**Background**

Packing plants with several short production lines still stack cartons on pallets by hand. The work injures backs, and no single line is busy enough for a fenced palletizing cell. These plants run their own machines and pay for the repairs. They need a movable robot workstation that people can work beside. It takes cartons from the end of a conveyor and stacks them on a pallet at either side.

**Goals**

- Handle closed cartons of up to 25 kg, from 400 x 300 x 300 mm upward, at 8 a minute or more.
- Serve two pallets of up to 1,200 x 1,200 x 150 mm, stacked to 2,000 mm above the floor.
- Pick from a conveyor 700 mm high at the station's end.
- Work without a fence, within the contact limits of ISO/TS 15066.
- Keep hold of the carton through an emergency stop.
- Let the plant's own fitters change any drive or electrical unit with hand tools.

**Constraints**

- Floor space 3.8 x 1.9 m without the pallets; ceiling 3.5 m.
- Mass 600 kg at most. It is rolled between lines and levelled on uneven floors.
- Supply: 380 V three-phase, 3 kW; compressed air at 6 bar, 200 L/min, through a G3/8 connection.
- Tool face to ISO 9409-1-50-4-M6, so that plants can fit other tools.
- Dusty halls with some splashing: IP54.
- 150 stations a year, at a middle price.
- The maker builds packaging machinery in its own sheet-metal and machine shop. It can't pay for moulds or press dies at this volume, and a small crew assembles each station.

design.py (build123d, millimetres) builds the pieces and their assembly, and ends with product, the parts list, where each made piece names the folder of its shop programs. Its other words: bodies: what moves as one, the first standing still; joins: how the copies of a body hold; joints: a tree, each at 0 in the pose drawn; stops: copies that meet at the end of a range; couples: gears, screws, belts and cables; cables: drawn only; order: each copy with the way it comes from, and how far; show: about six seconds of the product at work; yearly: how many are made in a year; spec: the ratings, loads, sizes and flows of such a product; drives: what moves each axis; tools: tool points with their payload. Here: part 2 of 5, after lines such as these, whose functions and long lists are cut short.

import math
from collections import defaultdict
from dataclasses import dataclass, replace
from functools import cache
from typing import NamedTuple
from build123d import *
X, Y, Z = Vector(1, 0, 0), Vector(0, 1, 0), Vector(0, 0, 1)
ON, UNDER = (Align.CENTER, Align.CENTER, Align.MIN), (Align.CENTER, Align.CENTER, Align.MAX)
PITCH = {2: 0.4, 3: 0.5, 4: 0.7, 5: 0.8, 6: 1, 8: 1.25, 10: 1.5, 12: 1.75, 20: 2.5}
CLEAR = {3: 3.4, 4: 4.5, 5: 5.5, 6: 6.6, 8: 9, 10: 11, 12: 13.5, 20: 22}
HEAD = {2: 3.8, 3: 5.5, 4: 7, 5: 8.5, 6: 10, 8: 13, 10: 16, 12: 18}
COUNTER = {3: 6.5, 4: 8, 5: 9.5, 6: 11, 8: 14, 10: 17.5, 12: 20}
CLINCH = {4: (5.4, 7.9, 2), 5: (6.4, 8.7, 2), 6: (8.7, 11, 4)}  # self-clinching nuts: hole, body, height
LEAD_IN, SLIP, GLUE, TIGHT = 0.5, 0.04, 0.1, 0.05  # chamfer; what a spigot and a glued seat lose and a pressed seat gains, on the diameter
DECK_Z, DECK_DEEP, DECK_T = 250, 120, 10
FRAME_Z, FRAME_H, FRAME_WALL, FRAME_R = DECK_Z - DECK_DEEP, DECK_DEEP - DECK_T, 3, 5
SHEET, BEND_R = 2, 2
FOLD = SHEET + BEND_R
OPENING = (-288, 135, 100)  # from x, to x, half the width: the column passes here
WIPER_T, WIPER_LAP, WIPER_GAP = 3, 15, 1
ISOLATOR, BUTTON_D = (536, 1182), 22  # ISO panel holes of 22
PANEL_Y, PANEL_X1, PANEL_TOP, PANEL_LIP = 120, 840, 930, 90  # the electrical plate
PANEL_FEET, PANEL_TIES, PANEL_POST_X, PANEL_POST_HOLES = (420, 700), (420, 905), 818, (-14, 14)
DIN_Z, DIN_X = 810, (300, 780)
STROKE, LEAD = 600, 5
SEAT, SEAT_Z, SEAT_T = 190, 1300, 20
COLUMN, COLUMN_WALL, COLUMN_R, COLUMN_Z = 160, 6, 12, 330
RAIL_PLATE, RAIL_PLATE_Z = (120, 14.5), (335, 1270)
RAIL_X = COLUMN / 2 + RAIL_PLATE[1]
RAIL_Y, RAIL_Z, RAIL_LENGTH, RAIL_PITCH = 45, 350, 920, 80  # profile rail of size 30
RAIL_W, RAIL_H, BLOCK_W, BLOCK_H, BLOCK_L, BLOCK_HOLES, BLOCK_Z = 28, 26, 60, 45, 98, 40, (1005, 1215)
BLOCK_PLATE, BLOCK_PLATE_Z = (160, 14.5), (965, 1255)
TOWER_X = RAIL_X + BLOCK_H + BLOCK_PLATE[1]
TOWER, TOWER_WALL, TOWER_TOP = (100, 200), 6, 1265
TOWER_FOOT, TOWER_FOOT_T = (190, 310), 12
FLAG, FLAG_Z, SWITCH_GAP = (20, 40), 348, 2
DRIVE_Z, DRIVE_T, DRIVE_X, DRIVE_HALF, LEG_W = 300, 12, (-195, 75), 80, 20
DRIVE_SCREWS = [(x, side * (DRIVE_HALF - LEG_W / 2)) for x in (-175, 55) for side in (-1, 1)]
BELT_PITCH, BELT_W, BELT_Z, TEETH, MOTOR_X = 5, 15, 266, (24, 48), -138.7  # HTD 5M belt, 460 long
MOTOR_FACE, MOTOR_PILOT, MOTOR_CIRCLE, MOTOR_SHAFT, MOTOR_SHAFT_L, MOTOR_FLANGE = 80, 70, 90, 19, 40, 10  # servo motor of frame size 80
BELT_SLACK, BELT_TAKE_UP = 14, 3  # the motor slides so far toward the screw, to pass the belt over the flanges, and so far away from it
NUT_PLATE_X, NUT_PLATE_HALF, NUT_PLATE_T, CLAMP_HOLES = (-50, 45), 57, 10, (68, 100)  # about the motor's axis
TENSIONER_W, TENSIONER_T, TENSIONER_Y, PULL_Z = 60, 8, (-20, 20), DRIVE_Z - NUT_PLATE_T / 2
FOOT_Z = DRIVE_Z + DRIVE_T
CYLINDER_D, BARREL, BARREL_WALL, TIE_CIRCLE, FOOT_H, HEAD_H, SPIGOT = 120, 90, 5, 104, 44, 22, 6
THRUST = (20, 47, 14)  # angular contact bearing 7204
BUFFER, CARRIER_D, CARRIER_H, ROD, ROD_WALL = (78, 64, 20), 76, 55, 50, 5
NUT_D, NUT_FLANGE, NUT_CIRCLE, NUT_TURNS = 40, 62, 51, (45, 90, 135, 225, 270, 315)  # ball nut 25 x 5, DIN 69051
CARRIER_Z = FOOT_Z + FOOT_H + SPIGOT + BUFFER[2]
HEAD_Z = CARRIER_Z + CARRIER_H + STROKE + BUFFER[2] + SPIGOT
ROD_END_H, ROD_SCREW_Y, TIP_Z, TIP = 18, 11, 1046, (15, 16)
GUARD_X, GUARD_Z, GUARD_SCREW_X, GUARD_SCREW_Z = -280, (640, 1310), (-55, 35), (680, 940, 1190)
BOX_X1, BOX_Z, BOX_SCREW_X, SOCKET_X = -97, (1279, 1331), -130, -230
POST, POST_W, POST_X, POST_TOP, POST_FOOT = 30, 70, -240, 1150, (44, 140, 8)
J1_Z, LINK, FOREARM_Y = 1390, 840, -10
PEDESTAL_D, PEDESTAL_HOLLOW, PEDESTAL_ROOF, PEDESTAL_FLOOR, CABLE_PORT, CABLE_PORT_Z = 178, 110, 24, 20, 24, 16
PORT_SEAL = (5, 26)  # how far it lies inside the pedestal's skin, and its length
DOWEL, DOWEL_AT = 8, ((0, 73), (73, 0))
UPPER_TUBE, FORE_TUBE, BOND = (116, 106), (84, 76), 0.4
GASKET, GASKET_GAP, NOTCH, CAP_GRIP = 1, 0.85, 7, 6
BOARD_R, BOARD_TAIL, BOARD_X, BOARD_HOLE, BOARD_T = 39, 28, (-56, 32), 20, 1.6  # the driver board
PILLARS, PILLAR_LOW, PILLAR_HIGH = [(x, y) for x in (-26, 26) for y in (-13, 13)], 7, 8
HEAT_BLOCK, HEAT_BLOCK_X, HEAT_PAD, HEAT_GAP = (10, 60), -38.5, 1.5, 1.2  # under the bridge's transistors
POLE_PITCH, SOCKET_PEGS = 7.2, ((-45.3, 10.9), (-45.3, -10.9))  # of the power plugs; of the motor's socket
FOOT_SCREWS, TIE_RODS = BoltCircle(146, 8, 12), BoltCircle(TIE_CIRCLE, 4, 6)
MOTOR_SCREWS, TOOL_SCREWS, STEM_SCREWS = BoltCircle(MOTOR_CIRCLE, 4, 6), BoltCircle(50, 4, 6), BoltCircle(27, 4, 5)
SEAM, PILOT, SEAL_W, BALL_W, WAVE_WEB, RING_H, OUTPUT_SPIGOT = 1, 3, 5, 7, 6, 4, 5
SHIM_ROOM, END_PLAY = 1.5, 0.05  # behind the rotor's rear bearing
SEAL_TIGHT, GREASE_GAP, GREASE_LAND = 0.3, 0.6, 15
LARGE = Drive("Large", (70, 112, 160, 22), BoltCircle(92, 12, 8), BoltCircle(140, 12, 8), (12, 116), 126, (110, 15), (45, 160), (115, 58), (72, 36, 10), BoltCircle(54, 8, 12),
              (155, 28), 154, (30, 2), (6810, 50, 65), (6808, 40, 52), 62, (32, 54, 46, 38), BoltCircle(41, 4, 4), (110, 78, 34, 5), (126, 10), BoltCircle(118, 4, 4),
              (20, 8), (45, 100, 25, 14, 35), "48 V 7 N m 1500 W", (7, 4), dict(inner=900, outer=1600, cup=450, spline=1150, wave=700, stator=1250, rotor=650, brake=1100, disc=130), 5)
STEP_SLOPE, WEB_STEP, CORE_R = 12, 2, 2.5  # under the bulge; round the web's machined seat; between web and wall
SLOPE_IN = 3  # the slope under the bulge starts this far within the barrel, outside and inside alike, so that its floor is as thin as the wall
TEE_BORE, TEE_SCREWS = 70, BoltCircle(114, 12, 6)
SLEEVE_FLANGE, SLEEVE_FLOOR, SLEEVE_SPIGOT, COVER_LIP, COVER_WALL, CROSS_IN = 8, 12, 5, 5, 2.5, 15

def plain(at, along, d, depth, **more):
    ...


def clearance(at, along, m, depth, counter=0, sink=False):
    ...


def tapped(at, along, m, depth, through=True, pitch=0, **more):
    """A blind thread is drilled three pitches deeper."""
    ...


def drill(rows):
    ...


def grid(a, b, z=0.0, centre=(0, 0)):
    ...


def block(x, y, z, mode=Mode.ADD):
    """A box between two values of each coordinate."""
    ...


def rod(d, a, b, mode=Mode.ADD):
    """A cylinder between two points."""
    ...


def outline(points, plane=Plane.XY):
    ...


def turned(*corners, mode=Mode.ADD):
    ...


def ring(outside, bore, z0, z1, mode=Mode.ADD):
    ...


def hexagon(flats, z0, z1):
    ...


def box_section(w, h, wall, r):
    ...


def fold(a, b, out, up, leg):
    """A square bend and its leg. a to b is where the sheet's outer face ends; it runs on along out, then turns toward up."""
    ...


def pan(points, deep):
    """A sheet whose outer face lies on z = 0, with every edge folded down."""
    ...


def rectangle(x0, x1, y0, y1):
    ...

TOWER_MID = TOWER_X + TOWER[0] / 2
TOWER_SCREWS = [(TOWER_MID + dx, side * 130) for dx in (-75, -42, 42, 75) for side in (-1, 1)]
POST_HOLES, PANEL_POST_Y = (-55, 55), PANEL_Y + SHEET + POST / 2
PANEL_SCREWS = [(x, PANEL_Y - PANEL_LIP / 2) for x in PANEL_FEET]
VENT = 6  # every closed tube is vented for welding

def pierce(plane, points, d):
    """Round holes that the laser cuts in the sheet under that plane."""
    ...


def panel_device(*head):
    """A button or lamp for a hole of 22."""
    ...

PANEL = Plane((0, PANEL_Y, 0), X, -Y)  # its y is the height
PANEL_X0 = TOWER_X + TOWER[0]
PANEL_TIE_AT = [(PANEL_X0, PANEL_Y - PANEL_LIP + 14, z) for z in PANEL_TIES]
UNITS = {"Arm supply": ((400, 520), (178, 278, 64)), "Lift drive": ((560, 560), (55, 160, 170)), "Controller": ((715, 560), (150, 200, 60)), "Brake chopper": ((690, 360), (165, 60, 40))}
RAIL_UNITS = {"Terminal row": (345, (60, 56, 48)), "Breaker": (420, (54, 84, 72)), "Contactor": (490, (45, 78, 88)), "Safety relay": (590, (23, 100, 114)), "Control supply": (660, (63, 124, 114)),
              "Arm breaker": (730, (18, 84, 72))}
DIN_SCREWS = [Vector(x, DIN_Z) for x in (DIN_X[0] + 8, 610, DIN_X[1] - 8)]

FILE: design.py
EARTH_AT, PANEL_POST_SCREWS = Vector(300, 710), [Vector(PANEL_POST_X + x, PANEL_TIES[1]) for x in PANEL_POST_HOLES]


def unit_screws(name):
    (x, z), (w, h, _) = UNITS[name]
    return [Vector(x + k * (w / 2 - 12), z + k * (h / 2 + 9)) for k in (-1, 1)]


UNIT_SCREWS = [p for name in UNITS for p in unit_screws(name)]


def make_electrical_plate():
    back, x0, x1, z0, clear = PANEL_Y + SHEET, PANEL_X0 + FOLD, PANEL_X1 - 110, DECK_Z + FOLD, 60
    with BuildPart() as part:
        extrude(outline([(x0 + clear, z0), (x1, z0), (PANEL_X1, z0 + clear), (PANEL_X1, PANEL_TOP), (x0, PANEL_TOP), (x0, z0 + clear)], PANEL), SHEET, dir=Y)
        fold((x0 + clear, back, z0), (x1, back, z0), -Z, -Y, PANEL_LIP)
        fold((x0, back, z0 + clear), (x0, back, PANEL_TOP), -X, -Y, PANEL_LIP)
        pierce(Plane.XY.offset(DECK_Z + SHEET), PANEL_SCREWS, 7.5)
        pierce(Plane.YZ.offset(PANEL_X0 + SHEET), [p[1:] for p in PANEL_TIE_AT], 7.5)
        pierce(PANEL, UNIT_SCREWS + DIN_SCREWS, CLINCH[5][0])
        pierce(PANEL, [EARTH_AT], 6)
        pierce(PANEL, PANEL_POST_SCREWS, 5.5)
    return part.part


LUG_T, LUG_L, STUD_D, STUD_FLANGE, STUD_L = 1, 20, 14, 1.5, 12


def make_weld_stud():
    """Its broad flange stays bare, and carries the lug."""
    with BuildPart() as part:
        turned((0, 0), (STUD_D, 0), (STUD_D, STUD_FLANGE), (6, STUD_FLANGE), (6, STUD_L, 0.6), (0, STUD_L))
    return part.part


def make_earth_lug():
    with BuildPart() as part:
        Cylinder(6, LUG_T, align=ON)
        block((0, LUG_L), (-3, 3), (0, LUG_T))
        block((11, LUG_L), (-3, 3), (0, 6))
        Cylinder(3.2, 3 * LUG_T, mode=Mode.SUBTRACT)
    return part.part


def electrical_unit(name):
    (x, z), (w, h, deep) = UNITS[name]
    with BuildPart() as part:
        Box(w, h + 36, 2, align=ON)
        Box(w, h, deep, align=ON)
        with Locations(*[(0, k * h / 10, deep) for k in range(-3, 4)]):
            Box(w - 20, h / 25, 4, mode=Mode.SUBTRACT)
        drill([clearance([p + (-x, -z, 2) for p in unit_screws(name)], -Z, 5, 2)])
    return part.part


def make_din_rail():
    """Top-hat rail 35 x 7.5, EN 60715."""
    half = [(13.5, 0), (13.5, 6.5), (17.5, 6.5), (17.5, 7.5), (12.5, 7.5), (12.5, 1)]
    with BuildPart() as part:
        extrude(outline(half + [(-y, z) for y, z in reversed(half)], Plane.YZ.offset(DIN_X[0])), DIN_X[1] - DIN_X[0], dir=X)
        drill([clearance([(p.X, 0, 1) for p in DIN_SCREWS], -Z, 5, 1)])
    return part.part


def rail_unit(name):
    w, h, deep = RAIL_UNITS[name][1]
    with BuildPart() as part:
        block((-w / 2, w / 2), (-h / 2, h / 2), (3, deep - 18))
        block((-w / 2, w / 2), (-22, 22), (deep - 18, deep))
        block((-w / 2, w / 2), (-17.5, 17.5), (6.5, 7.5), Mode.SUBTRACT)
        block((-w / 2, w / 2), (-16.8, 16.8), (3, 6.5), Mode.SUBTRACT)
    return part.part


# ---------------------------------------------------------------- Lift
TOWER_Z = DECK_Z + TOWER_FOOT_T
BLOCK_SCREWS = [(side * RAIL_Y + p.X, z + p.Y) for side in (-1, 1) for z in BLOCK_Z for p in grid(BLOCK_HOLES, BLOCK_HOLES)]
RAIL_HOLES = [RAIL_PITCH / 4 + k * RAIL_PITCH for k in range(RAIL_LENGTH // RAIL_PITCH + 1)]
KEY_HOLE = 16
SWITCH_Z = (FLAG_Z, FLAG_Z + STROKE)
COLUMN_TOP = SEAT_Z - SEAT_T
ROD_Z = (CARRIER_Z + CARRIER_H - SPIGOT, COLUMN_TOP - ROD_END_H)
ROD_BORE, BARREL_BORE = ROD - 2 * ROD_WALL, BARREL - 2 * BARREL_WALL
BARREL_Z = FOOT_Z + FOOT_H


def make_tower_foot():
    with BuildPart() as part:
        with BuildSketch():
            RectangleRounded(*TOWER_FOOT, 10)
            with Locations(*[(x - TOWER_MID, y) for x, y in TOWER_SCREWS]):
                Circle(6, mode=Mode.SUBTRACT)
        extrude(amount=TOWER_FOOT_T)
    return part.part


def tower_holes():
    wall = lambda side, points: [(side * TOWER[0] / 2, y, z - TOWER_Z) for y, z in points]
    switches = [(0, z) for z in SWITCH_Z]
    return [plain(wall(-1, BLOCK_SCREWS), X, KEY_HOLE, TOWER_WALL), plain(wall(1, BLOCK_SCREWS + switches), -X, KEY_HOLE, TOWER_WALL),
            tapped(wall(-1, switches), X, 12, TOWER_WALL, pitch=1), tapped(wall(1, [p[1:] for p in PANEL_TIE_AT]), -X, 6, TOWER_WALL)]


def make_tower():
    with BuildPart() as part:
        extrude(box_section(*TOWER, TOWER_WALL, COLUMN_R), TOWER_TOP - TOWER_Z)
        drill(tower_holes())
    return part.part


def block_plate_holes():
    return [clearance([(0, y, z - BLOCK_PLATE_Z[0]) for y, z in BLOCK_SCREWS], X, 8, BLOCK_PLATE[1])]


def make_block_plate():
    with BuildPart() as part:
        block((0, BLOCK_PLATE[1]), (-BLOCK_PLATE[0] / 2, BLOCK_PLATE[0] / 2), (0, BLOCK_PLATE_Z[1] - BLOCK_PLATE_Z[0]))
        drill(block_plate_holes())
    return part.part


GUARD_SCREWS = [(x, z) for x in GUARD_SCREW_X for z in GUARD_SCREW_Z]
ANCHOR_Z, ANCHOR_Y = 1215, (-24, 24)  # the moving end of the cable chain


def column_holes():
    return [tapped([(x, side * COLUMN / 2, z - COLUMN_Z) for x, z in GUARD_SCREWS], Y * -side, 5, COLUMN_WALL) for side in (-1, 1)] + [
        tapped([(-COLUMN / 2, y, ANCHOR_Z - COLUMN_Z) for y in ANCHOR_Y], X, 4, COLUMN_WALL)]


def make_column():
    with BuildPart() as part:
        extrude(box_section(COLUMN, COLUMN, COLUMN_WALL, COLUMN_R), COLUMN_TOP - COLUMN_Z)
        drill(column_holes())
    return part.part


def rail_plate_holes():
    t, z0 = RAIL_PLATE[1], RAIL_PLATE_Z[0]
    return [tapped([(t, side * RAIL_Y, RAIL_Z + z - z0) for side in (-1, 1) for z in RAIL_HOLES], -X, 8, t), tapped([(t, 0, FLAG_Z - z0)], -X, 6, t)]


def make_rail_plate():
    with BuildPart() as part:
        block((0, RAIL_PLATE[1]), (-RAIL_PLATE[0] / 2, RAIL_PLATE[0] / 2), (0, RAIL_PLATE_Z[1] - RAIL_PLATE_Z[0]))
        drill(rail_plate_holes())
    return part.part


ROD_SCREWS = [(0, side * ROD_SCREW_Y) for side in (-1, 1)]


def seat_holes():
    """For the pedestal, for the rod with room to align it, to vent the rod, and for the dowels."""
    return [tapped(FOOT_SCREWS.at(SEAT_T), -Z, FOOT_SCREWS.m, SEAT_T), plain([(*p, SEAT_T) for p in ROD_SCREWS], -Z, 10, SEAT_T), plain([(0, 0, SEAT_T)], -Z, 5, SEAT_T),
            plain([(*p, SEAT_T) for p in DOWEL_AT], -Z, DOWEL, 12, through=False, ream=True)]


def make_seat():
    with BuildPart() as part:
        with BuildSketch():
            RectangleRounded(SEAT, SEAT, 5)
        extrude(amount=SEAT_T)
        drill(seat_holes())
    return part.part


def rail_section(play=0.0):
    w, waist = RAIL_W / 2 + play, RAIL_W / 2 - 3 + play
    half = [(0, w), (10, w), (13, waist), (17, waist), (20, w), (RAIL_H + play, w)]
    return outline([(x, -y) for x, y in half] + half[::-1])


def make_rail():
    with BuildPart() as part:
        extrude(rail_section(), RAIL_LENGTH, dir=Z)
        drill([clearance([(RAIL_H, 0, z) for z in RAIL_HOLES], -X, 8, RAIL_H, counter=12)])
    return part.part


def make_rail_block():
    with BuildPart() as part:
        block((6, BLOCK_H), (-BLOCK_W / 2, BLOCK_W / 2), (-35, 35))
        block((6, BLOCK_H - 1), (1 - BLOCK_W / 2, BLOCK_W / 2 - 1), (-BLOCK_L / 2, BLOCK_L / 2))
        extrude(rail_section(0.03), BLOCK_L, both=True, mode=Mode.SUBTRACT)
        drill([plain([(BLOCK_H, p.X, p.Y) for p in grid(BLOCK_HOLES, BLOCK_HOLES)], -X, 8, 13, through=False)])
    return part.part


def make_switch_flag():
    """Its screw's head lies flush, so that the switch sees a full face."""
    with BuildPart() as part:
        turned((CLEAR[6], 0), (FLAG[0], 0, LEAD_IN), (FLAG[0], FLAG[1], LEAD_IN), (COUNTER[6], FLAG[1]), (COUNTER[6], FLAG[1] - 6), (CLEAR[6], FLAG[1] - 6))
    return part.part


SWITCH_L = 50


def make_limit_switch():
    with BuildPart() as part:
        turned((0, 0), (12, 0, LEAD_IN), (12, SWITCH_L - 8), (8, SWITCH_L - 8), (8, SWITCH_L), (0, SWITCH_L))
        hexagon(17, TOWER_X - RAIL_X - FLAG[1] - SWITCH_GAP - 4, TOWER_X - RAIL_X - FLAG[1] - SWITCH_GAP)
    return part.part


MOTOR_TRAVEL, MOTOR_MID = BELT_SLACK + BELT_TAKE_UP, MOTOR_X + (BELT_SLACK - BELT_TAKE_UP) / 2
MOTOR_WINDOW = (MOTOR_FACE + 2 + MOTOR_TRAVEL, MOTOR_FACE + 2)
CLAMP_SLOTS = grid(*CLAMP_HOLES, DRIVE_T, (MOTOR_MID, 0))
TENSIONER_SCREWS = [Vector(DRIVE_X[0], y, DRIVE_Z + DRIVE_T / 2) for y in TENSIONER_Y]


def drive_plate_holes():
    """For the tie rods, and in its end for the tensioner."""
    return [clearance(TIE_RODS.at(DRIVE_T), -Z, TIE_RODS.m, DRIVE_T), tapped([p - Z * DRIVE_Z for p in TENSIONER_SCREWS], X, 5, MOTOR_MID - MOTOR_WINDOW[0] / 2 - DRIVE_X[0])]


def make_drive_plate():
    with BuildPart() as part:
        with BuildSketch():
            with Locations((sum(DRIVE_X) / 2, 0)):
                RectangleRounded(DRIVE_X[1] - DRIVE_X[0], 2 * DRIVE_HALF + 14, 8)
            Circle(THRUST[1] / 2 - 3.5, mode=Mode.SUBTRACT)
            with Locations(*DRIVE_SCREWS):
                Circle(6, mode=Mode.SUBTRACT)
            with Locations((MOTOR_MID, 0)):  # the motor slides in this window to tighten the belt
                RectangleRounded(*MOTOR_WINDOW, 8, mode=Mode.SUBTRACT)
            with Locations(*[(p.X, p.Y) for p in CLAMP_SLOTS]):
                SlotCenterToCenter(MOTOR_TRAVEL, CLEAR[6], mode=Mode.SUBTRACT)
        extrude(amount=DRIVE_T)
        drill(drive_plate_holes())
    return part.part


def motor_nut_plate_holes():
    """For the motor, for the screws that clamp it through the slots, and in its end for the tensioner's screw."""
    return [tapped(MOTOR_SCREWS.at(NUT_PLATE_T), -Z, MOTOR_SCREWS.m, NUT_PLATE_T), tapped(grid(*CLAMP_HOLES, NUT_PLATE_T), -Z, 6, NUT_PLATE_T),
            tapped([(NUT_PLATE_X[0], 0, NUT_PLATE_T / 2)], X, 5, -NUT_PLATE_X[0] - MOTOR_PILOT / 2)]


def make_motor_nut_plate():
    """Takes the motor by its pilot and slides with it under the drive plate, so that the belt is set and the motor lifted out from above."""
    with BuildPart() as part:
        with BuildSketch():
            with Locations((sum(NUT_PLATE_X) / 2, 0)):
                RectangleRounded(NUT_PLATE_X[1] - NUT_PLATE_X[0], 2 * NUT_PLATE_HALF, 6)
            Circle(MOTOR_PILOT / 2 + 0.2, mode=Mode.SUBTRACT)
        extrude(amount=NUT_PLATE_T)
        drill(motor_nut_plate_holes())
    return part.part


def belt_tensioner_holes():
    return [clearance([(0, 0, TENSIONER_T)] + [(p.Y, p.Z - PULL_Z, TENSIONER_T) for p in TENSIONER_SCREWS], -Z, 5, TENSIONER_T)]


def make_belt_tensioner():
    """Screwed to the drive plate's end; its middle screw draws the motor's plate back until the belt is tight, and four screws then clamp that plate."""
    edge, rise = 8, TENSIONER_SCREWS[0].Z - PULL_Z
    with BuildPart() as part:
        with BuildSketch():
            with Locations((0, rise / 2)):
                RectangleRounded(TENSIONER_W, rise + 2 * edge, 4)
        extrude(amount=TENSIONER_T)
        drill(belt_tensioner_holes())
    return part.part


def make_drive_leg():
    with BuildPart() as part:
        turned((CLEAR[10], 0), (LEG_W + 4, 0, LEAD_IN), (LEG_W + 4, DRIVE_Z - DECK_Z, LEAD_IN), (CLEAR[10], DRIVE_Z - DECK_Z))
    return part.part


def cylinder_foot_holes():
    return [clearance(TIE_RODS.at(FOOT_H), -Z, TIE_RODS.m, FOOT_H)]


def make_cylinder_foot():
    _, outside, wide = THRUST
    with BuildPart() as part:
        turned((outside, 0, LEAD_IN), (CYLINDER_D, 0, 1), (CYLINDER_D, FOOT_H, 1), (BARREL_BORE - 0.5, FOOT_H), (BARREL_BORE - 0.5, FOOT_H + SPIGOT, 1),
               (outside - 7, FOOT_H + SPIGOT, LEAD_IN), (outside - 7, 2 * wide), (outside, 2 * wide))
        drill(cylinder_foot_holes())
    return part.part


BUSH = (ROD + 0.2, 55, 20)


def cylinder_head_holes():
    return [clearance(TIE_RODS.at(HEAD_H), -Z, TIE_RODS.m, HEAD_H)]


def make_cylinder_head():
    with BuildPart() as part:
        turned((ROD + 2, -SPIGOT, LEAD_IN), (BARREL_BORE - 0.5, -SPIGOT, 1), (BARREL_BORE - 0.5, 0), (CYLINDER_D, 0, 1), (CYLINDER_D, HEAD_H, 1),
               (BUSH[1], HEAD_H, LEAD_IN), (BUSH[1], HEAD_H - BUSH[2]), (ROD + 2, HEAD_H - BUSH[2]))
        drill(cylinder_head_holes())
    return part.part


def plain_ring(outside, bore, z0, z1):
    with BuildPart() as part:
        ring(outside, bore, z0, z1)
    return part.part


def make_barrel():
    return plain_ring(BARREL, BARREL_BORE, 0, HEAD_Z - BARREL_Z)


def make_rod():
    return plain_ring(ROD, ROD_BORE, 0, ROD_Z[1] - ROD_Z[0])


def make_rod_bush():
    return plain_ring(BUSH[1] + 0.08, BUSH[0], 0, BUSH[2])


def make_buffer():
    return plain_ring(BUFFER[0], BUFFER[1], 0, BUFFER[2])


def nut_screws(z):
    return [Vector(NUT_CIRCLE / 2, 0, z).rotate(Axis.Z, turn) for turn in NUT_TURNS]


def nut_carrier_holes():
    return [tapped(nut_screws(0), Z, 6, 13, through=False)]


def make_nut_carrier():
    with BuildPart() as part:
        turned((NUT_D + SLIP, 0, LEAD_IN), (CARRIER_D, 0, 1), (CARRIER_D, CARRIER_H, 1), (ROD + 0.4, CARRIER_H, 1), (ROD + 0.4, CARRIER_H - SPIGOT),
               (NUT_D + SLIP, CARRIER_H - SPIGOT, LEAD_IN))
        drill(nut_carrier_holes())
    return part.part


def rod_end_holes():
    return [tapped([(*p, ROD_END_H) for p in ROD_SCREWS], -Z, 8, 13, through=False)]


def make_rod_end():
    with BuildPart() as part:
        turned((VENT, -SPIGOT), (ROD_BORE - 0.5, -SPIGOT, 1), (ROD_BORE - 0.5, 0), (ROD, 0, 1), (ROD, ROD_END_H, 1), (VENT, ROD_END_H))
        drill(rod_end_holes())
    return part.part


def make_screw_guide():
    """Runs in the rod and keeps the screw's tip from whirling."""
    with BuildPart() as part:
        turned((TIP[0] - 0.08, 0, LEAD_IN), (ROD_BORE - 0.6, 0, 1.5), (ROD_BORE - 0.6, TIP[1], 1.5), (TIP[0] - 0.08, TIP[1], LEAD_IN))
    return part.part


SCREW_END, CLIP, CLIP_Z = 17, (12, 23, 1.3), TIP_Z + TIP[1]  # retaining washer DIN 6799: groove, outside, thickness
PULLEY_Z = (BELT_Z - 3, BELT_Z + BELT_W + 3, DRIVE_Z - 5)
KEYS, KEY_L, KEY_Z = {SCREW_END: (5, 3), MOTOR_SHAFT: (6, 3.5)}, 20, 283  # parallel keys DIN 6885 by shaft: width, depth in the shaft


def key_shape(shaft, z=KEY_Z, mode=Mode.ADD):
    wide, deep = KEYS[shaft]
    with BuildSketch(Plane((shaft / 2 - deep, 0, z), Z, X), mode=Mode.PRIVATE) as section:
        SlotOverall(KEY_L, wide)
    extrude(section.sketch, wide, dir=X, mode=mode)


def key(shaft):
    with BuildPart() as part:
        key_shape(shaft)
    return part.part


def make_guide_clip():
    with BuildPart() as part:
        ring(CLIP[1], CLIP[0], 0, CLIP[2])
        block((0, CLIP[1]), (-5.1, 5.1), (0, CLIP[2]), Mode.SUBTRACT)
    return part.part


def make_ball_screw():
    shoulder, groove = FOOT_Z + 2 * THRUST[2], CLIP_Z + CLIP[2] + 0.05
    with BuildPart() as part:
        turned((0, PULLEY_Z[0]), (SCREW_END, PULLEY_Z[0], 1), (SCREW_END, PULLEY_Z[2]), (THRUST[0], PULLEY_Z[2]), (THRUST[0], shoulder), (25, shoulder),
               (25, TIP_Z), (TIP[0], TIP_Z), (TIP[0], CLIP_Z), (CLIP[0], CLIP_Z), (CLIP[0], groove), (TIP[0], groove), (TIP[0], groove + 3, 1), (0, groove + 3))
        key_shape(SCREW_END, mode=Mode.SUBTRACT)
    return part.part


def make_ball_nut():
    with BuildPart() as part:
        turned((25.1, -10), (NUT_FLANGE, -10), (NUT_FLANGE, 0), (NUT_D, 0), (NUT_D, 41, 1), (25.1, 41))
        drill([clearance(nut_screws(0), -Z, 6, 10)])
    return part.part


def make_screw_locknut():
    with BuildPart() as part:
        turned((THRUST[0], 0), (32, 0, 1), (32, 8), (27, 10), (THRUST[0], 10))
        with PolarLocations(16, 4):
            Box(4, 4, 20, mode=Mode.SUBTRACT)
    return part.part


def bearing_ring(bore, outside, wide, inner):
    """One ring of a ball bearing, with its share of the room that the balls take."""
    middle, face = (bore + outside) / 2, 0.32 * (outside - bore)
    track = lambda d: [(d - 0.6, 1), (d - 0.6, wide / 2 - 1), (d + 1, wide / 2), (d - 0.6, wide / 2 + 1), (d - 0.6, wide - 1)]
    with BuildPart() as part:
        if inner:
            turned((bore, 0, 0.3), (bore + face, 0), (bore + face, 1), *track(middle - 0.05), (bore + face, wide - 1), (bore + face, wide), (bore, wide, 0.3))
        else:
            turned((outside, 0, 0.3), (outside, wide, 0.3), (outside - face, wide), (outside - face, wide - 1), *track(middle + 0.05)[::-1], (outside - face, 1), (outside - face, 0))
    return part.part


def pulley_d(teeth):
    return teeth * BELT_PITCH / math.pi


BELT_IN, BELT_T, SET_Z = 1.14, 2, (PULLEY_Z[1] + PULLEY_Z[2]) / 2  # the pitch circle lies over the tips


def pulley(teeth, bore):
    d, (z0, z1, z2), (wide, deep) = pulley_d(teeth) - BELT_IN, PULLEY_Z, KEYS[bore]
    with BuildPart() as part:
        turned((bore, z0), (d + 5, z0), (d + 5, z0 + 2), (d, z0 + 2), (d, z1 - 2), (d + 5, z1 - 2), (d + 5, z1), (bore + 14, z1), (bore + 14, z2), (bore, z2))
        block((0, bore / 2 + wide - deep + 0.3), (-wide / 2, wide / 2), (z0, z2), Mode.SUBTRACT)
        rod(5, (0, 0, SET_Z), (0, bore, SET_Z), Mode.SUBTRACT)
    return part.part


def make_belt():
    def loop(more):
        (r0, r1), span = [(pulley_d(n) - BELT_IN) / 2 + more for n in TEETH], -MOTOR_X
        lean = Vector(-(r1 - r0) / span, math.sqrt(1 - ((r1 - r0) / span) ** 2))
        a, b = X * MOTOR_X + lean * r0, lean * r1
        flip = lambda p: Vector(p.X, -p.Y)
        return Face(Wire([Edge.make_line(a, b), Edge.make_three_point_arc(b, X * r1, flip(b)), Edge.make_line(flip(b), flip(a)), Edge.make_three_point_arc(flip(a), X * (MOTOR_X - r0), a)]))

    with BuildPart() as part:
        extrude(loop(BELT_T), BELT_W, dir=Z)
        extrude(loop(0), BELT_W, dir=Z, mode=Mode.SUBTRACT)
    return part.part


MOTOR_L = 165


def make_lift_motor():
    with BuildPart() as part:
        with BuildSketch():
            RectangleRounded(MOTOR_FACE, MOTOR_FACE, 8)
        extrude(amount=MOTOR_L - 25)
        rod(72, (0, 0, MOTOR_L - 25), (0, 0, MOTOR_L))
        rod(MOTOR_PILOT, (0, 0, -3), (0, 0, 0))
        block((-20, 20), (40, 56), (95, 130))
        rod(MOTOR_SHAFT + 0.1, (0, 0, -3), (0, 0, 100), Mode.SUBTRACT)
        with Locations(*grid(MOTOR_FACE, MOTOR_FACE, MOTOR_FLANGE)):  # room for the screws
            Box(28, 28, MOTOR_L, align=ON, mode=Mode.SUBTRACT)
        drill([clearance(MOTOR_SCREWS.at(0), Z, MOTOR_SCREWS.m, MOTOR_FLANGE)])
    return part.part


def make_lift_motor_shaft():
    with BuildPart() as part:
        turned((0, -MOTOR_SHAFT_L), (MOTOR_SHAFT, -MOTOR_SHAFT_L, 1), (MOTOR_SHAFT, 100), (0, 100))
        key_shape(MOTOR_SHAFT, KEY_Z - DRIVE_Z, Mode.SUBTRACT)
    return part.part


GUARD_HALF = COLUMN / 2 + SHEET
BOX_SCREW_Z, SOCKET_Z = 1292, 1304


def cable_guard(side):
    """Two halves rise with the column and shut the cable chain in; their ears carry the black box."""
    z0, z1, x1 = GUARD_Z[0], COLUMN_TOP - 2, GUARD_SCREW_X[1] + 14
    with BuildPart() as part:
        block((GUARD_X, GUARD_X + SHEET), (side * 0.5, side * (GUARD_HALF - FOLD)), (z0, z1))
        fold((GUARD_X, side * (GUARD_HALF - FOLD), z0), (GUARD_X, side * (GUARD_HALF - FOLD), z1), Y * side, X, x1 - GUARD_X)
        block((BOX_SCREW_X - 20, BOX_SCREW_X + 20), (side * COLUMN / 2, side * GUARD_HALF), (z1, GUARD_Z[1]))
        drill([plain([(x, side * GUARD_HALF, z) for x, z in GUARD_SCREWS], Y * -side, 7, SHEET)])
        drill([plain([(BOX_SCREW_X, side * GUARD_HALF, BOX_SCREW_Z)], Y * -side, CLINCH[4][0], SHEET)])
    return part.part


def make_near_cable_guard():
    return cable_guard(-1)


def make_far_cable_guard():
    return cable_guard(1)


def make_column_wiper():
    """One of two halves under the roof; it keeps fingers and dirt out of the gap round column, guard and rails."""
    g, head, rail_x = WIPER_GAP, 4, RAIL_X + RAIL_H + WIPER_GAP
    x0, x1, half, tube = OPENING[0] - WIPER_LAP, OPENING[1] + WIPER_LAP, OPENING[2] + WIPER_LAP, COLUMN / 2 + g
    steps = [(GUARD_X - g, GUARD_HALF + g), (GUARD_SCREW_X[0] - 8, GUARD_HALF + head), (GUARD_SCREW_X[1] + 15, tube), (tube, RAIL_PLATE[0] / 2 + g), (rail_x, RAIL_Y - RAIL_W / 2 - g), (RAIL_X + g, 0)]
    lip = [p for (_, before), (x, y) in zip([(0, 0), *steps], steps) for p in ((x, before), (x, y))]
    with BuildPart() as part:
        extrude(outline([(x0, 0), *lip, (x1, 0), (x1, half), (x0, half)]), WIPER_T, dir=Z)
    return part.part


BOX_HALF = GUARD_HALF + SHEET


def make_cable_box():
    """Its outer face lies on z = 0."""
    top = BOX_Z[1]
    with BuildPart() as part:
        pan(rectangle(GUARD_X - SHEET, BOX_X1, -BOX_HALF, BOX_HALF), top - BOX_Z[0])
        for side in (-1, 1):
            drill([plain([(BOX_SCREW_X, side * BOX_HALF, BOX_SCREW_Z - top)], Y * -side, 5, SHEET)])
        drill([plain([(SOCKET_X, -BOX_HALF, SOCKET_Z - top)], Y, BUTTON_D + 0.4, SHEET)])
        block((BOX_X1 - SHEET, BOX_X1), (-CABLE_PORT / 2 - 2, CABLE_PORT / 2 + 2), (BOX_Z[0] - top, -FOLD - 3), Mode.SUBTRACT)
    return part.part


def make_tool_socket():
    return panel_device((30, 0), (30, 3), (24, 3), (24, 9), (18, 9), (18, 1), (0, 1))


def make_post_foot():
    with BuildPart() as part:
        with BuildSketch():
            RectangleRounded(*POST_FOOT[:2], 6)
            with Locations(*[(0, y) for y in POST_HOLES]):
                Circle(4, mode=Mode.SUBTRACT)
        extrude(amount=POST_FOOT[2])
    return part.part


POST_Z, POST_ANCHOR_Z, POST_WALL = DECK_Z + POST_FOOT[2], POST_TOP - 30, 4


def chain_post_holes():
    return [tapped([(POST / 2, y, POST_ANCHOR_Z - POST_Z) for y in ANCHOR_Y], -X, 4, POST_WALL)]


def plate_post_holes():
    return [tapped([(POST / 2, y, PANEL_TIES[1] - POST_Z) for y in PANEL_POST_HOLES], -X, 4, POST_WALL)]


def post(top, holes):
    with BuildPart() as part:
        extrude(box_section(POST, POST_W, POST_WALL, FRAME_R), top - POST_Z)
        drill(holes)
    return part.part


def make_chain_post():
    return post(POST_TOP, chain_post_holes())


def make_plate_post():
    """Carries the free corner of the electrical plate."""
    return post(PANEL_TOP, plate_post_holes())


def make_chain_anchor():
    """The end bracket of the cable chain, with its strain relief; it stands on z = 0 and the cables run along x."""
    with BuildPart() as part:
        Box(40, 62, 3, align=ON)
        Box(40, 34, 26, align=ON)
        block((-20, 20), (-14, 14), (3, 23), Mode.SUBTRACT)
        drill([clearance([(0, y, 3) for y in ANCHOR_Y], -Z, 4, 3)])
    return part.part


# ---------------------------------------------------------------- Arm: housings, caps, tubes
PEDESTAL_H = J1_Z - SEAT_Z


def pedestal_holes():
    top = PEDESTAL_H
    return [clearance(FOOT_SCREWS.at(top), -Z, FOOT_SCREWS.m, top, counter=top - PEDESTAL_FLOOR), tapped(LARGE.inner.at(top), -Z, LARGE.inner.m, PEDESTAL_ROOF),
            plain([(*p, 0) for p in DOWEL_AT], Z, DOWEL + 0.02, 12, through=False, ream=True),
            plain([(-PEDESTAL_D / 2, 0, CABLE_PORT_Z)], X, CABLE_PORT, (PEDESTAL_D - PEDESTAL_HOLLOW) / 2 + 2)]


def make_pedestal():
    roof = PEDESTAL_H - PEDESTAL_ROOF
    with BuildPart() as part:
        turned((PEDESTAL_HOLLOW, 0, 1), (PEDESTAL_D, 0, 1), (PEDESTAL_D, PEDESTAL_H, 1), (LARGE.race[0], PEDESTAL_H, LEAD_IN), (LARGE.race[0], roof), (PEDESTAL_HOLLOW, roof))
        drill(pedestal_holes())
    return part.part


def make_port_seal():
    """Putty, packed into the pedestal's cable port round the arm's lines"""
    with BuildPart() as part:
        rod(CABLE_PORT, (0, 0, 0), (PORT_SEAL[1], 0, 0))
        for strand, d in ((AIR, HOSE_D), (PLUS, LARGE.leads[1]), (MINUS, LARGE.leads[1]), (BUS, BUS_D)):
            y, z = -strand.lane[0], -strand.lane[1]
            rod(d, (-1, y, z), (PORT_SEAL[1] + 1, y, z), Mode.SUBTRACT)
    return part.part


def oval(s, r):
    """The housing's section, at that radius."""
    with BuildSketch(mode=Mode.PRIVATE) as section:
        with Locations((-s.bulge / 2, 0)):
            SlotCenterToCenter(s.bulge, 2 * r) if s.bulge else Circle(r)
    return section.sketch


def rim_plane(s, lift=0.0):
    a = math.radians(s.slant)
    return Plane((0, 0, s.rim + lift / math.cos(a)), (math.cos(a), 0, math.sin(a)), (-math.sin(a), 0, math.cos(a)))


def step_cone(s, nose, z0, step, z1):
    """Trims a housing: round below the step, and sloped under the bulge."""
    root, far = max(nose, s.r - SLOPE_IN) if s.bulge else nose, s.r + s.bulge + 20
    land = [(2 * root, step)] if root > nose else []
    turned((0, z0), (2 * nose, z0), (2 * nose, step), *land, (2 * far, step + (far - root) * math.tan(math.radians(STEP_SLOPE))), (2 * far, z1), (0, z1), mode=Mode.INTERSECT)


def barrel(s, r, nose, z0, step, z1):
    with BuildPart(mode=Mode.PRIVATE) as part:
        extrude(Pos(0, 0, z0) * oval(s, r), z1 - z0)
        if s.bulge:
            step_cone(s, nose, z0, step, z1)
    return part.part


def housing_outside(s, stock=0.0):
    foot, top, (nose, _, step) = (SEAM if s.drive else 0) - stock, s.top + stock, s.nose
    with BuildPart(mode=Mode.PRIVATE) as part:
        with Locations((0, 0, foot)):
            Cylinder(s.r, top - foot, align=ON, rotation=(0, 0, 180))
        rod(2 * s.neck[1], (0, 0, s.axis), (s.neck[0] + stock, 0, s.axis))
        fillet([edge for edge in part.edges() if edge.geom_type not in (GeomType.LINE, GeomType.CIRCLE)], s.blend)
        if nose < s.r:
            step_cone(s, nose, foot, step, top)
        if s.bulge:
            add(barrel(s, s.r, s.r - SLOPE_IN, foot, step, top).split(Plane.YZ, Keep.BOTTOM))
    return part.part


def housing_room(s, past=1.0):
    """What the core leaves hollow"""
    floor = s.drive.web_top + WEB_STEP if s.drive else s.neck[3]
    with BuildPart(mode=Mode.PRIVATE) as part:
        rod(2 * s.neck[2], (0, 0, s.axis), (s.neck[0] - s.neck[3], 0, s.axis))
        fillet(part.edges().filter_by(GeomType.CIRCLE).sort_by(Axis.X)[-1], 3)
        if s.cored:  # the core follows the blend between neck and barrel, so that the wall stays even
            Cylinder(s.r - s.wall, s.top, align=ON, rotation=(0, 0, 180))
            fillet([edge for edge in part.edges() if edge.geom_type not in (GeomType.LINE, GeomType.CIRCLE)], s.cored)
            split(bisect_by=Plane.XY.offset(max(floor + CORE_R, s.nose[2] + s.wall) + 1), keep=Keep.TOP)
            split(bisect_by=Plane.YZ, keep=Keep.TOP)
        room = barrel(s, s.r - s.wall, s.nose[1], floor, s.nose[2] + s.wall, s.top + past).solid()
        add(room.fillet(min(CORE_R, s.nose[1] - seat_d(s) / 2) if s.drive else CORE_R, room.edges().group_by(Axis.Z)[0]))
    return part.part


def cap_screws(s):
    """Four places in the wall, each with the way outward."""
    r = s.r - s.wall / 2
    ways = [(x, Vector(math.cos(math.radians(a)), side * math.sin(math.radians(a)))) for x, a in ((0, 42), (-s.bulge, 115 if s.bulge else 138)) for side in (-1, 1)]
    return [(Vector(x + way.X * r, way.Y * r, s.rim_at(x + way.X * r)), way) for x, way in ways]


def race_seat(d):
    return d.race[2] + SLIP


def seat_d(s):
    return s.drive.case + 1


def housing_holes(s):
    """In the web or the tee's front, in the neck, and in the rim."""
    length, _, _, end = s.neck
    on_neck = [(length, p.X, s.axis + p.Y) for p in s.neck_screws.at(0)]
    blind = s.neck_screws.d / 2 + s.neck_screws.m > s.neck[2]
    neck = tapped(on_neck, -X, s.neck_screws.m, 14 if blind else end, through=not blind)
    if d := s.drive:
        front = [clearance(circle.at(d.race_top), Z, circle.m, d.web[0]) for circle in (d.outer, d.keepers) if circle.m]
    else:
        front = [tapped(TEE_SCREWS.at(0), Z, TEE_SCREWS.m, end)]
    if s.slant:  # a small flat starts each drill
        rim = tapped([p + Z for p, _ in cap_screws(s)], -Z, 3, CAP_GRIP + 2, through=False, counter=(4, 2))
    else:
        rim = tapped([p for p, _ in cap_screws(s)], -Z, 3, CAP_GRIP + 1, through=False)
    return [*front, neck, rim]


def housing(s):
    length, _, _, end = s.neck
    with BuildPart() as part:
        add(housing_outside(s))
        add(housing_room(s), mode=Mode.SUBTRACT)
        split(bisect_by=rim_plane(s), keep=Keep.BOTTOM)
        if d := s.drive:
            turned((0, SEAM), (race_seat(d) + 2 * LEAD_IN, SEAM), (race_seat(d), SEAM + LEAD_IN), (race_seat(d), d.race_top), (d.web[1], d.race_top), (d.web[1], d.web_top),
                   (seat_d(s), d.web_top), (seat_d(s), d.web_top + WEB_STEP + 0.5), (0, d.web_top + WEB_STEP + 0.5), mode=Mode.SUBTRACT)
        else:
            turned((0, 0), (TEE_BORE + 2 * LEAD_IN, 0), (TEE_BORE, LEAD_IN), (TEE_BORE, end + 1), (0, end + 1), mode=Mode.SUBTRACT)
        drill([plain([(length, 0, s.axis)], -X, s.neck_bore, end, sink=s.neck_bore + 2 * LEAD_IN)])
        drill(housing_holes(s))
    return part.part


def cap_screw_length(s, p):
    return max(n for n in (12, 16, *range(20, 100, 5)) if n <= s.top - NOTCH - p.Z + CAP_GRIP)


def cap_seat(s, p):
    """The notch is as deep as a stock screw needs to grip the rim."""
    return p + Z * (cap_screw_length(s, p) - CAP_GRIP)


def cap(s):
    with BuildPart() as part:
        low = s.rim_at(-s.r - s.bulge) - 5
        extrude(Pos(0, 0, low) * oval(s, s.r), s.top - low)
        fillet(part.edges().group_by(Axis.Z)[-1], s.edge)
        with BuildPart(mode=Mode.PRIVATE) as room:
            extrude(Pos(0, 0, low) * oval(s, s.r - s.wall), s.top - s.roof - low)
            fillet(room.edges().group_by(Axis.Z)[-1], 3)
        add(room.part, mode=Mode.SUBTRACT)
        for p, way in cap_screws(s):
            seat = cap_seat(s, p)
            rod(8, seat - way * 2.2 - Z * 4, seat - way * 2.2 + Z * (s.top - seat.Z - 2))
            with BuildSketch(Plane(seat + way * 4, way, Z), mode=Mode.PRIVATE) as notch:
                SlotCenterToCenter(8, COUNTER[3])
            extrude(notch.sketch, s.top - seat.Z, mode=Mode.SUBTRACT)
            drill([plain([seat], -Z, CLEAR[3] + 0.2, s.top - low)])
        split(bisect_by=rim_plane(s, GASKET_GAP), keep=Keep.TOP)
    return part.part


def cap_gasket(s):
    """Flat, in the plane of the rim; the cap squeezes it"""
    stretch = 1 / math.cos(math.radians(s.slant))
    with BuildPart() as part:
        with BuildSketch():
            for r, mode in ((s.r - 0.3, Mode.ADD), (s.r - s.wall - 0.5, Mode.SUBTRACT)):
                with Locations((-s.bulge * stretch / 2, 0)):
                    span = (s.bulge + 2 * r) * stretch - 2 * r
                    SlotCenterToCenter(span, 2 * r, mode=mode) if span else Circle(r, mode=mode)
            with Locations(*[(p.X * stretch, p.Y) for p, _ in cap_screws(s)]):
                Circle(1.8, mode=Mode.SUBTRACT)
        extrude(amount=GASKET)
    return part.part


def cross_screws(v):
    return [Vector(1, 0).rotate(Axis.Z, 30 + 60 * k) for k in range(6)]


def flange_d(v):
    return v.base - 2 * COVER_LIP


def sleeve_holes(v):
    thick = SLEEVE_FLANGE if v.covered else SLEEVE_FLOOR
    rows = [clearance(v.screws.at(0), Z, v.screws.m, thick)]
    rows += [tapped([way * (v.collar / 2) + Z * (v.length - CROSS_IN)], -way, 6, (v.collar - v.tube[0]) / 2) for way in cross_screws(v)]
    if v.covered:
        rows += [tapped([Y * (side * flange_d(v) / 2) + Z * (SLEEVE_FLANGE / 2)], Y * -side, 3, 8, through=False) for side in (-1, 1)]
    return rows


def sleeve(v):
    spigot, socket = v.spigot - SLIP, v.tube[0] + BOND
    bore = min(v.spigot - 6, v.tube[1])  # a straight driver passes it to the screws at the tube's far end
    if v.covered:
        skin = [(flange_d(v), 0, LEAD_IN), (flange_d(v), SLEEVE_FLANGE, LEAD_IN), (v.collar, SLEEVE_FLANGE)]
    else:
        skin = [(v.base, 0), (v.base, 3), (v.collar, v.cone)] if v.base > v.collar else [(v.base, 0), (v.collar, v.cone)]
    with BuildPart() as part:
        turned((bore, -SLEEVE_SPIGOT, LEAD_IN), (spigot, -SLEEVE_SPIGOT, LEAD_IN), (spigot, 0), *skin, (v.collar, v.length, 1.5), (socket, v.length, 1), (socket, SLEEVE_FLOOR), (bore, SLEEVE_FLOOR, LEAD_IN))
        drill(sleeve_holes(v))
    return part.part


def cone_cover(v):
    """One of two halves that hide the sleeve's screws."""
    lip, inside, collar = SLEEVE_FLANGE + 1, flange_d(v), v.collar + 0.4
    with BuildPart() as part:
        turned((inside, 0.3), (v.base, 0.3), (v.base, lip), (collar + 3, v.cone), (collar, v.cone), (collar, v.cone - COVER_WALL), (inside, lip + 3))
        split(bisect_by=Plane.XZ.offset(-0.4), keep=Keep.BOTTOM)
        drill([plain([(0, v.base / 2, SLEEVE_FLANGE / 2)], -Y, CLEAR[3] + 0.2, COVER_LIP + 1, counter=(COUNTER[3], 1.5))])
    return part.part


def carbon_tube(length, first, last):
    with BuildPart() as part:
        ring(*first.tube, 0, length)
        for z in (first.length - CROSS_IN - SLEEVE_FLOOR, length - last.length + CROSS_IN + SLEEVE_FLOOR):
            drill([plain([way * (first.tube[0] / 2) + Z * z], -way, 6.4, 6) for way in cross_screws(first)])
    return part.part


# ---------------------------------------------------------------- Arm: the inside of a joint
def race_ring(d, inner):
    bore, rollers, outside, wide = d.race
    middle = d.ring_top / 2
    vee = lambda gap: [(rollers + gap, SEAM), (rollers + gap, middle - 2), (rollers + gap + 3, middle), (rollers + gap, middle + 2), (rollers + gap, d.race_top)]
    with BuildPart() as part:
        if inner:
            turned((bore, 0, LEAD_IN), (rollers - 2, 0), *vee(-0.05), (rollers - 2, d.ring_top), (bore, d.ring_top, LEAD_IN))
            drill([clearance(d.inner.at(0), Z, d.inner.m, d.ring_top)])
        else:
            turned((outside, d.race_top, 1), (outside, SEAM, LEAD_IN), *vee(0.05))
            drill([plain(circle.at(SEAM), Z, circle.m, wide) for circle in (d.outer, d.keepers) if circle.m])
    return part.part


def output_flange_holes(d):
    grip = d.lengths[2] - d.boss[2]
    return [clearance(d.inner.at(d.cup_foot), -Z, d.inner.m, d.disc[1], counter=d.inner.m + 0.5),
            tapped(d.boss_screws.at(d.cup_foot), -Z, d.boss_screws.m, grip + 2 * PITCH[d.boss_screws.m], through=False)]

def output_flange(d):
    spigot, pilot, (tube, wall) = d.race[0] - SLIP, d.boss[1] - SLIP, d.tube
    with BuildPart() as part:
        turned((tube - 2 * wall, -OUTPUT_SPIGOT, 1.5), (spigot, -OUTPUT_SPIGOT, LEAD_IN), (spigot, d.ring_top), (d.disc[0], d.ring_top, LEAD_IN), (d.disc[0], d.cup_foot, LEAD_IN),
               (pilot, d.cup_foot), (pilot, d.cup_foot + PILOT, LEAD_IN), (tube + GLUE, d.cup_foot + PILOT, LEAD_IN), (tube + GLUE, d.ring_top - 10), (tube - 2 * wall, d.ring_top - 10))
        drill(output_flange_holes(d))
    return part.part


def tube_span(d):
    return d.ring_top - 10, d.reader_z + BOARD_T + 1 + RING_H


def cable_tube(d):
    return plain_ring(d.tube[0], d.tube[0] - 2 * d.tube[1], *tube_span(d))


def flexspline(d):
    (cup, _), (boss, bore, thick), z = d.cup, d.boss, d.cup_foot
    with BuildPart() as part:
        turned((bore, z), (boss, z), (boss, z + 2), (cup, z + 2, 1), (cup, d.gear_top), (cup - 2, d.gear_top), (cup - 2, z + 3.5), (boss, z + 3.5), (boss, z + thick), (bore, z + thick))
        drill([clearance(d.boss_screws.at(z), Z, d.boss_screws.m, thick)])
    return part.part


def circular_spline(d):
    pilot, z0, z1, lip = d.register - SLIP, d.spline_foot, d.gear_top, PILOT - 0.5
    with BuildPart() as part:
        turned((d.cup[0] + 0.2, z0 - lip), (pilot, z0 - lip, LEAD_IN), (pilot, z0), (d.spline[0], z0), (d.spline[0], z1), (pilot, z1), (pilot, z1 + lip, LEAD_IN), (d.cup[0] + 0.2, z1 + lip))
        drill([clearance(d.outer.at(z0), Z, d.outer.m, d.spline[1])])
    return part.part


def wave_generator(d):
    outside, z0, z1 = d.cup[0] - 2.2, d.spline_foot + 4, d.gear_top
    seat, hollow = z1 - PILOT - WAVE_WEB, d.wave_screws.d + HEAD[d.wave_screws.m] + 4
    with BuildPart() as part:
        turned((d.shaft[0], seat), (hollow, seat), (hollow, z0), (outside, z0, 1), (outside, z1), (d.front[1] + SLIP, z1), (d.front[1] + SLIP, z1 - PILOT), (d.shaft[0], z1 - PILOT))
        drill([clearance(d.wave_screws.at(seat), Z, d.wave_screws.m, WAVE_WEB)])
    return part.part


def gear_case_holes(d):
    heads = [plain(d.keepers.at(d.web_top), Z, COUNTER[d.keeper], d.keeper + 1, through=False)] if d.keeper else []
    return [clearance(d.outer.at(d.spline_foot), -Z, d.outer.m, d.spline_foot - d.web_top), *heads]


def gear_case(d):
    """Under the cup it steps in round the output flange, so that its spigot stays well inside the ring of screws."""
    bore, neck, spigot, z0, z1 = d.cup[0] + 2, d.disc[0] + 1, d.web[1] - SLIP, d.web_top, d.spline_foot
    with BuildPart() as part:
        turned((neck, z0 - PILOT), (spigot, z0 - PILOT, LEAD_IN), (spigot, z0), (d.case, z0, 0.4), (d.case, z1, 0.4), (d.register, z1, 0.4), (d.register, z1 - PILOT), (bore, z1 - PILOT),
               (bore, z0 + PILOT), (neck, z0 + PILOT))
        drill(gear_case_holes(d))
    return part.part


def motor_housing_holes(d):
    deep = d.lengths[4] - d.brake_top + d.can_top + 2
    return [clearance(d.outer.at(d.gear_top), Z, d.outer.m, d.can[1]), tapped(d.shield_screws.at(d.can_top), -Z, d.shield_screws.m, deep, through=False),
            plain([(-d.can[0] / 2, 0, d.lead_z)], X, d.leads[0] + 1, (d.can[0] - d.motor[0]) / 2 + 0.5)]


def motor_housing(d):
    z, (can, flange), bore = d.gear_top, d.can, d.motor[0] + GLUE
    with BuildPart() as part:
        turned((d.register, z, 0.4), (d.spline[0], z, LEAD_IN), (d.spline[0], z + flange, LEAD_IN), (can, z + flange), (can, d.can_top, LEAD_IN), (bore, d.can_top, LEAD_IN),
               (bore, d.stack_z), (bore - 3, d.stack_z), (bore - 3, d.wall_top), (d.front[2], d.wall_top, LEAD_IN), (d.front[2], d.front_z), (d.seal, d.front_z),
               (d.seal, z + PILOT, LEAD_IN), (d.register, z + PILOT))
        drill(motor_housing_holes(d))
    return part.part


def end_shield_holes(d):
    return [clearance(d.shield_screws.at(d.shield_top), -Z, d.shield_screws.m, d.shield_top - d.can_top)]


def end_shield(d):
    spigot, seat, floor = d.motor[0] + GLUE - SLIP, d.rear[2], d.rear_z + BALL_W + SHIM_ROOM
    with BuildPart() as part:
        turned((seat, d.rear_z, LEAD_IN), (spigot, d.rear_z, LEAD_IN), (spigot, d.can_top), (d.can[0], d.can_top, 0.3), (d.can[0], d.shield_top, 0.3), (seat - 4, d.shield_top), (seat - 4, floor), (seat, floor))
        drill(end_shield_holes(d))
    return part.part


def rotor_shaft_holes(d):
    return [tapped(d.wave_screws.at(d.gear_top - PILOT), Z, d.wave_screws.m, d.lengths[3] - WAVE_WEB + 1.5, through=False)]


def shaft_seats(d):
    """The ground seats: diameter, from, to."""
    return [(d.front[1] + 0.01, d.gear_top - PILOT, d.wall_top), (d.rear[1] + 0.01, d.rear_z, d.shield_top), (d.shaft[3] + TIGHT, d.shield_top, d.brake_top + 1)]


def rotor_shaft(d):
    bore, collar, seat, tail = d.shaft
    (front, z0, z1), (rear, z2, z3), (hub, _, z4) = shaft_seats(d)
    end, gap, land = d.reader_z - 1, d.tube[0] + GREASE_GAP, d.stack_z + GREASE_LAND  # a narrow gap round the cable tube keeps the grease from the encoders
    with BuildPart() as part:
        turned((bore, z0, LEAD_IN), (front, z0, LEAD_IN), (front, z1), (collar, z1), (collar, d.stack_z), (seat - GLUE, d.stack_z), (seat - GLUE, z2, LEAD_IN), (rear, z2),
               (rear, z3, LEAD_IN), (hub, z3), (hub, z4 + 1, 0.3), (tail - 1 - GLUE, z4 + 1), (tail - 1 - GLUE, end, LEAD_IN), (bore, end, LEAD_IN),
               (bore, land + 2), (gap, land), (gap, d.stack_z), (bore, d.stack_z - 2))
        drill(rotor_shaft_holes(d))
    return part.part


def stator(d):
    outside, rotor, _, winding = d.motor
    with BuildPart() as part:
        ring(outside, rotor + 1, d.stack_z, d.stack_top)
        ring(outside - 4.5, rotor + 3, d.stack_z - winding, d.stack_top + winding)
    return part.part


def rotor(d):
    return plain_ring(d.motor[1], d.shaft[2], d.stack_z, d.stack_top)


def shaft_seal(d):
    z0, z1, shaft = d.gear_top + PILOT, d.front_z - 0.5, d.front[1] - SEAL_TIGHT
    with BuildPart() as part:
        turned((shaft, z0), (shaft + 2.5, z0), (shaft + 2.5, z1 - 1.5), (d.seal - 2.5, z1 - 1.5), (d.seal - 2.5, z0), (d.seal + SEAL_TIGHT, z0), (d.seal + SEAL_TIGHT, z1), (shaft + 1.5, z1), (shaft, z0 + 1.5))
    return part.part


def shim_pack(d):
    """Takes the wave generator's thrust when the load drives the gear."""
    return plain_ring(d.rear[2] - 0.4, d.rear[2] - 5, d.rear_z + BALL_W, d.rear_z + BALL_W + SHIM_ROOM - END_PLAY)


def brake_disc_section(d, play):
    hub, disc, z = d.shaft[3] + 7 + play, d.shield_screws.d - 12 + play, d.shield_top + 3
    return [(hub, z - 3 - play), (hub, z - play / 4), (disc, z - play / 4), (disc, z + 2 + play / 4), (hub, z + 2 + play / 4), (hub, d.brake_top + play)]


def brake(d):
    with BuildPart() as part:
        ring(d.can[0], d.shaft[3], d.shield_top, d.brake_top)
        turned((0, d.shield_top - 1), *brake_disc_section(d, 0.8), (0, d.brake_top + 1), mode=Mode.SUBTRACT)
        drill([clearance(d.shield_screws.at(d.brake_top), -Z, d.shield_screws.m, d.brake[0]), plain([(*p, d.brake_top) for p in PILLARS], -Z, 3, 6.5, through=False)])
    return part.part


def brake_disc(d):
    with BuildPart() as part:
        turned((d.shaft[3], d.shield_top), *brake_disc_section(d, 0), (d.shaft[3], d.brake_top))
    return part.part


ENCODER_D = 49


def motor_encoder_ring(d):
    return plain_ring(min(ENCODER_D, d.shaft[3] + 16), d.shaft[3] - 1, d.reader_z - 1 - RING_H, d.reader_z - 1)


def output_encoder_ring(d):
    """A set screw holds it, so that its gap can be set and the motor drawn off the tube."""
    z = tube_span(d)[1]
    with BuildPart() as part:
        ring(min(ENCODER_D, d.shaft[3] + 16), d.tube[0] + SLIP, z - RING_H, z)
        rod(2, ring_screw(d, -1), ring_screw(d, ENCODER_D), Mode.SUBTRACT)
    return part.part


def ring_screw(d, out):
    return Vector(0, d.tube[0] / 2 + out, tube_span(d)[1] - RING_H / 2)


HEAT_BLOCK_H = PILLAR_LOW + BOARD_T + PILLAR_HIGH - HEAT_GAP


def make_heat_block():
    """Leads the bridge's heat from the board into the joint's metal."""
    with BuildPart() as part:
        Box(*HEAT_BLOCK, HEAT_BLOCK_H, align=ON)
    return part.part


def make_thermal_pad():
    with BuildPart() as part:
        Box(*HEAT_BLOCK, HEAT_PAD, align=ON)
    return part.part


def make_encoder_reader():
    with BuildPart() as part:
        ring(66, LARGE.tube[0] + 3, 0, BOARD_T)
        drill([clearance([(*p, 0) for p in PILLARS], Z, 3, BOARD_T)])
    return part.part


def pillar(height):
    with BuildPart() as part:
        hexagon(5, 0, height)
        Cylinder(1.5, 5.5, align=UNDER)
        rod(3, (0, 0, height), (0, 0, height - 5.5), Mode.SUBTRACT)
    return part.part


def board_outline():
    with BuildSketch() as section:
        with Locations((-BOARD_TAIL / 2, 0)):
            SlotCenterToCenter(BOARD_TAIL, 2 * BOARD_R)
        with Locations((sum(BOARD_X) / 2, 0)):
            Rectangle(BOARD_X[1] - BOARD_X[0], 3 * BOARD_R, mode=Mode.INTERSECT)
        Circle(BOARD_HOLE / 2, mode=Mode.SUBTRACT)
    return section.sketch


def make_driver_board():
    with BuildPart() as part:
        extrude(board_outline(), BOARD_T)
        drill([plain([(*p, 0) for p in PILLARS], Z, 3.2, BOARD_T), plain([(*p, 0) for p in SOCKET_PEGS], Z, 3, BOARD_T)])
    return part.part


# ---------------------------------------------------------------- Tool
TOOL_PIN_AT = (TOOL_SCREWS.d / 2, 0)
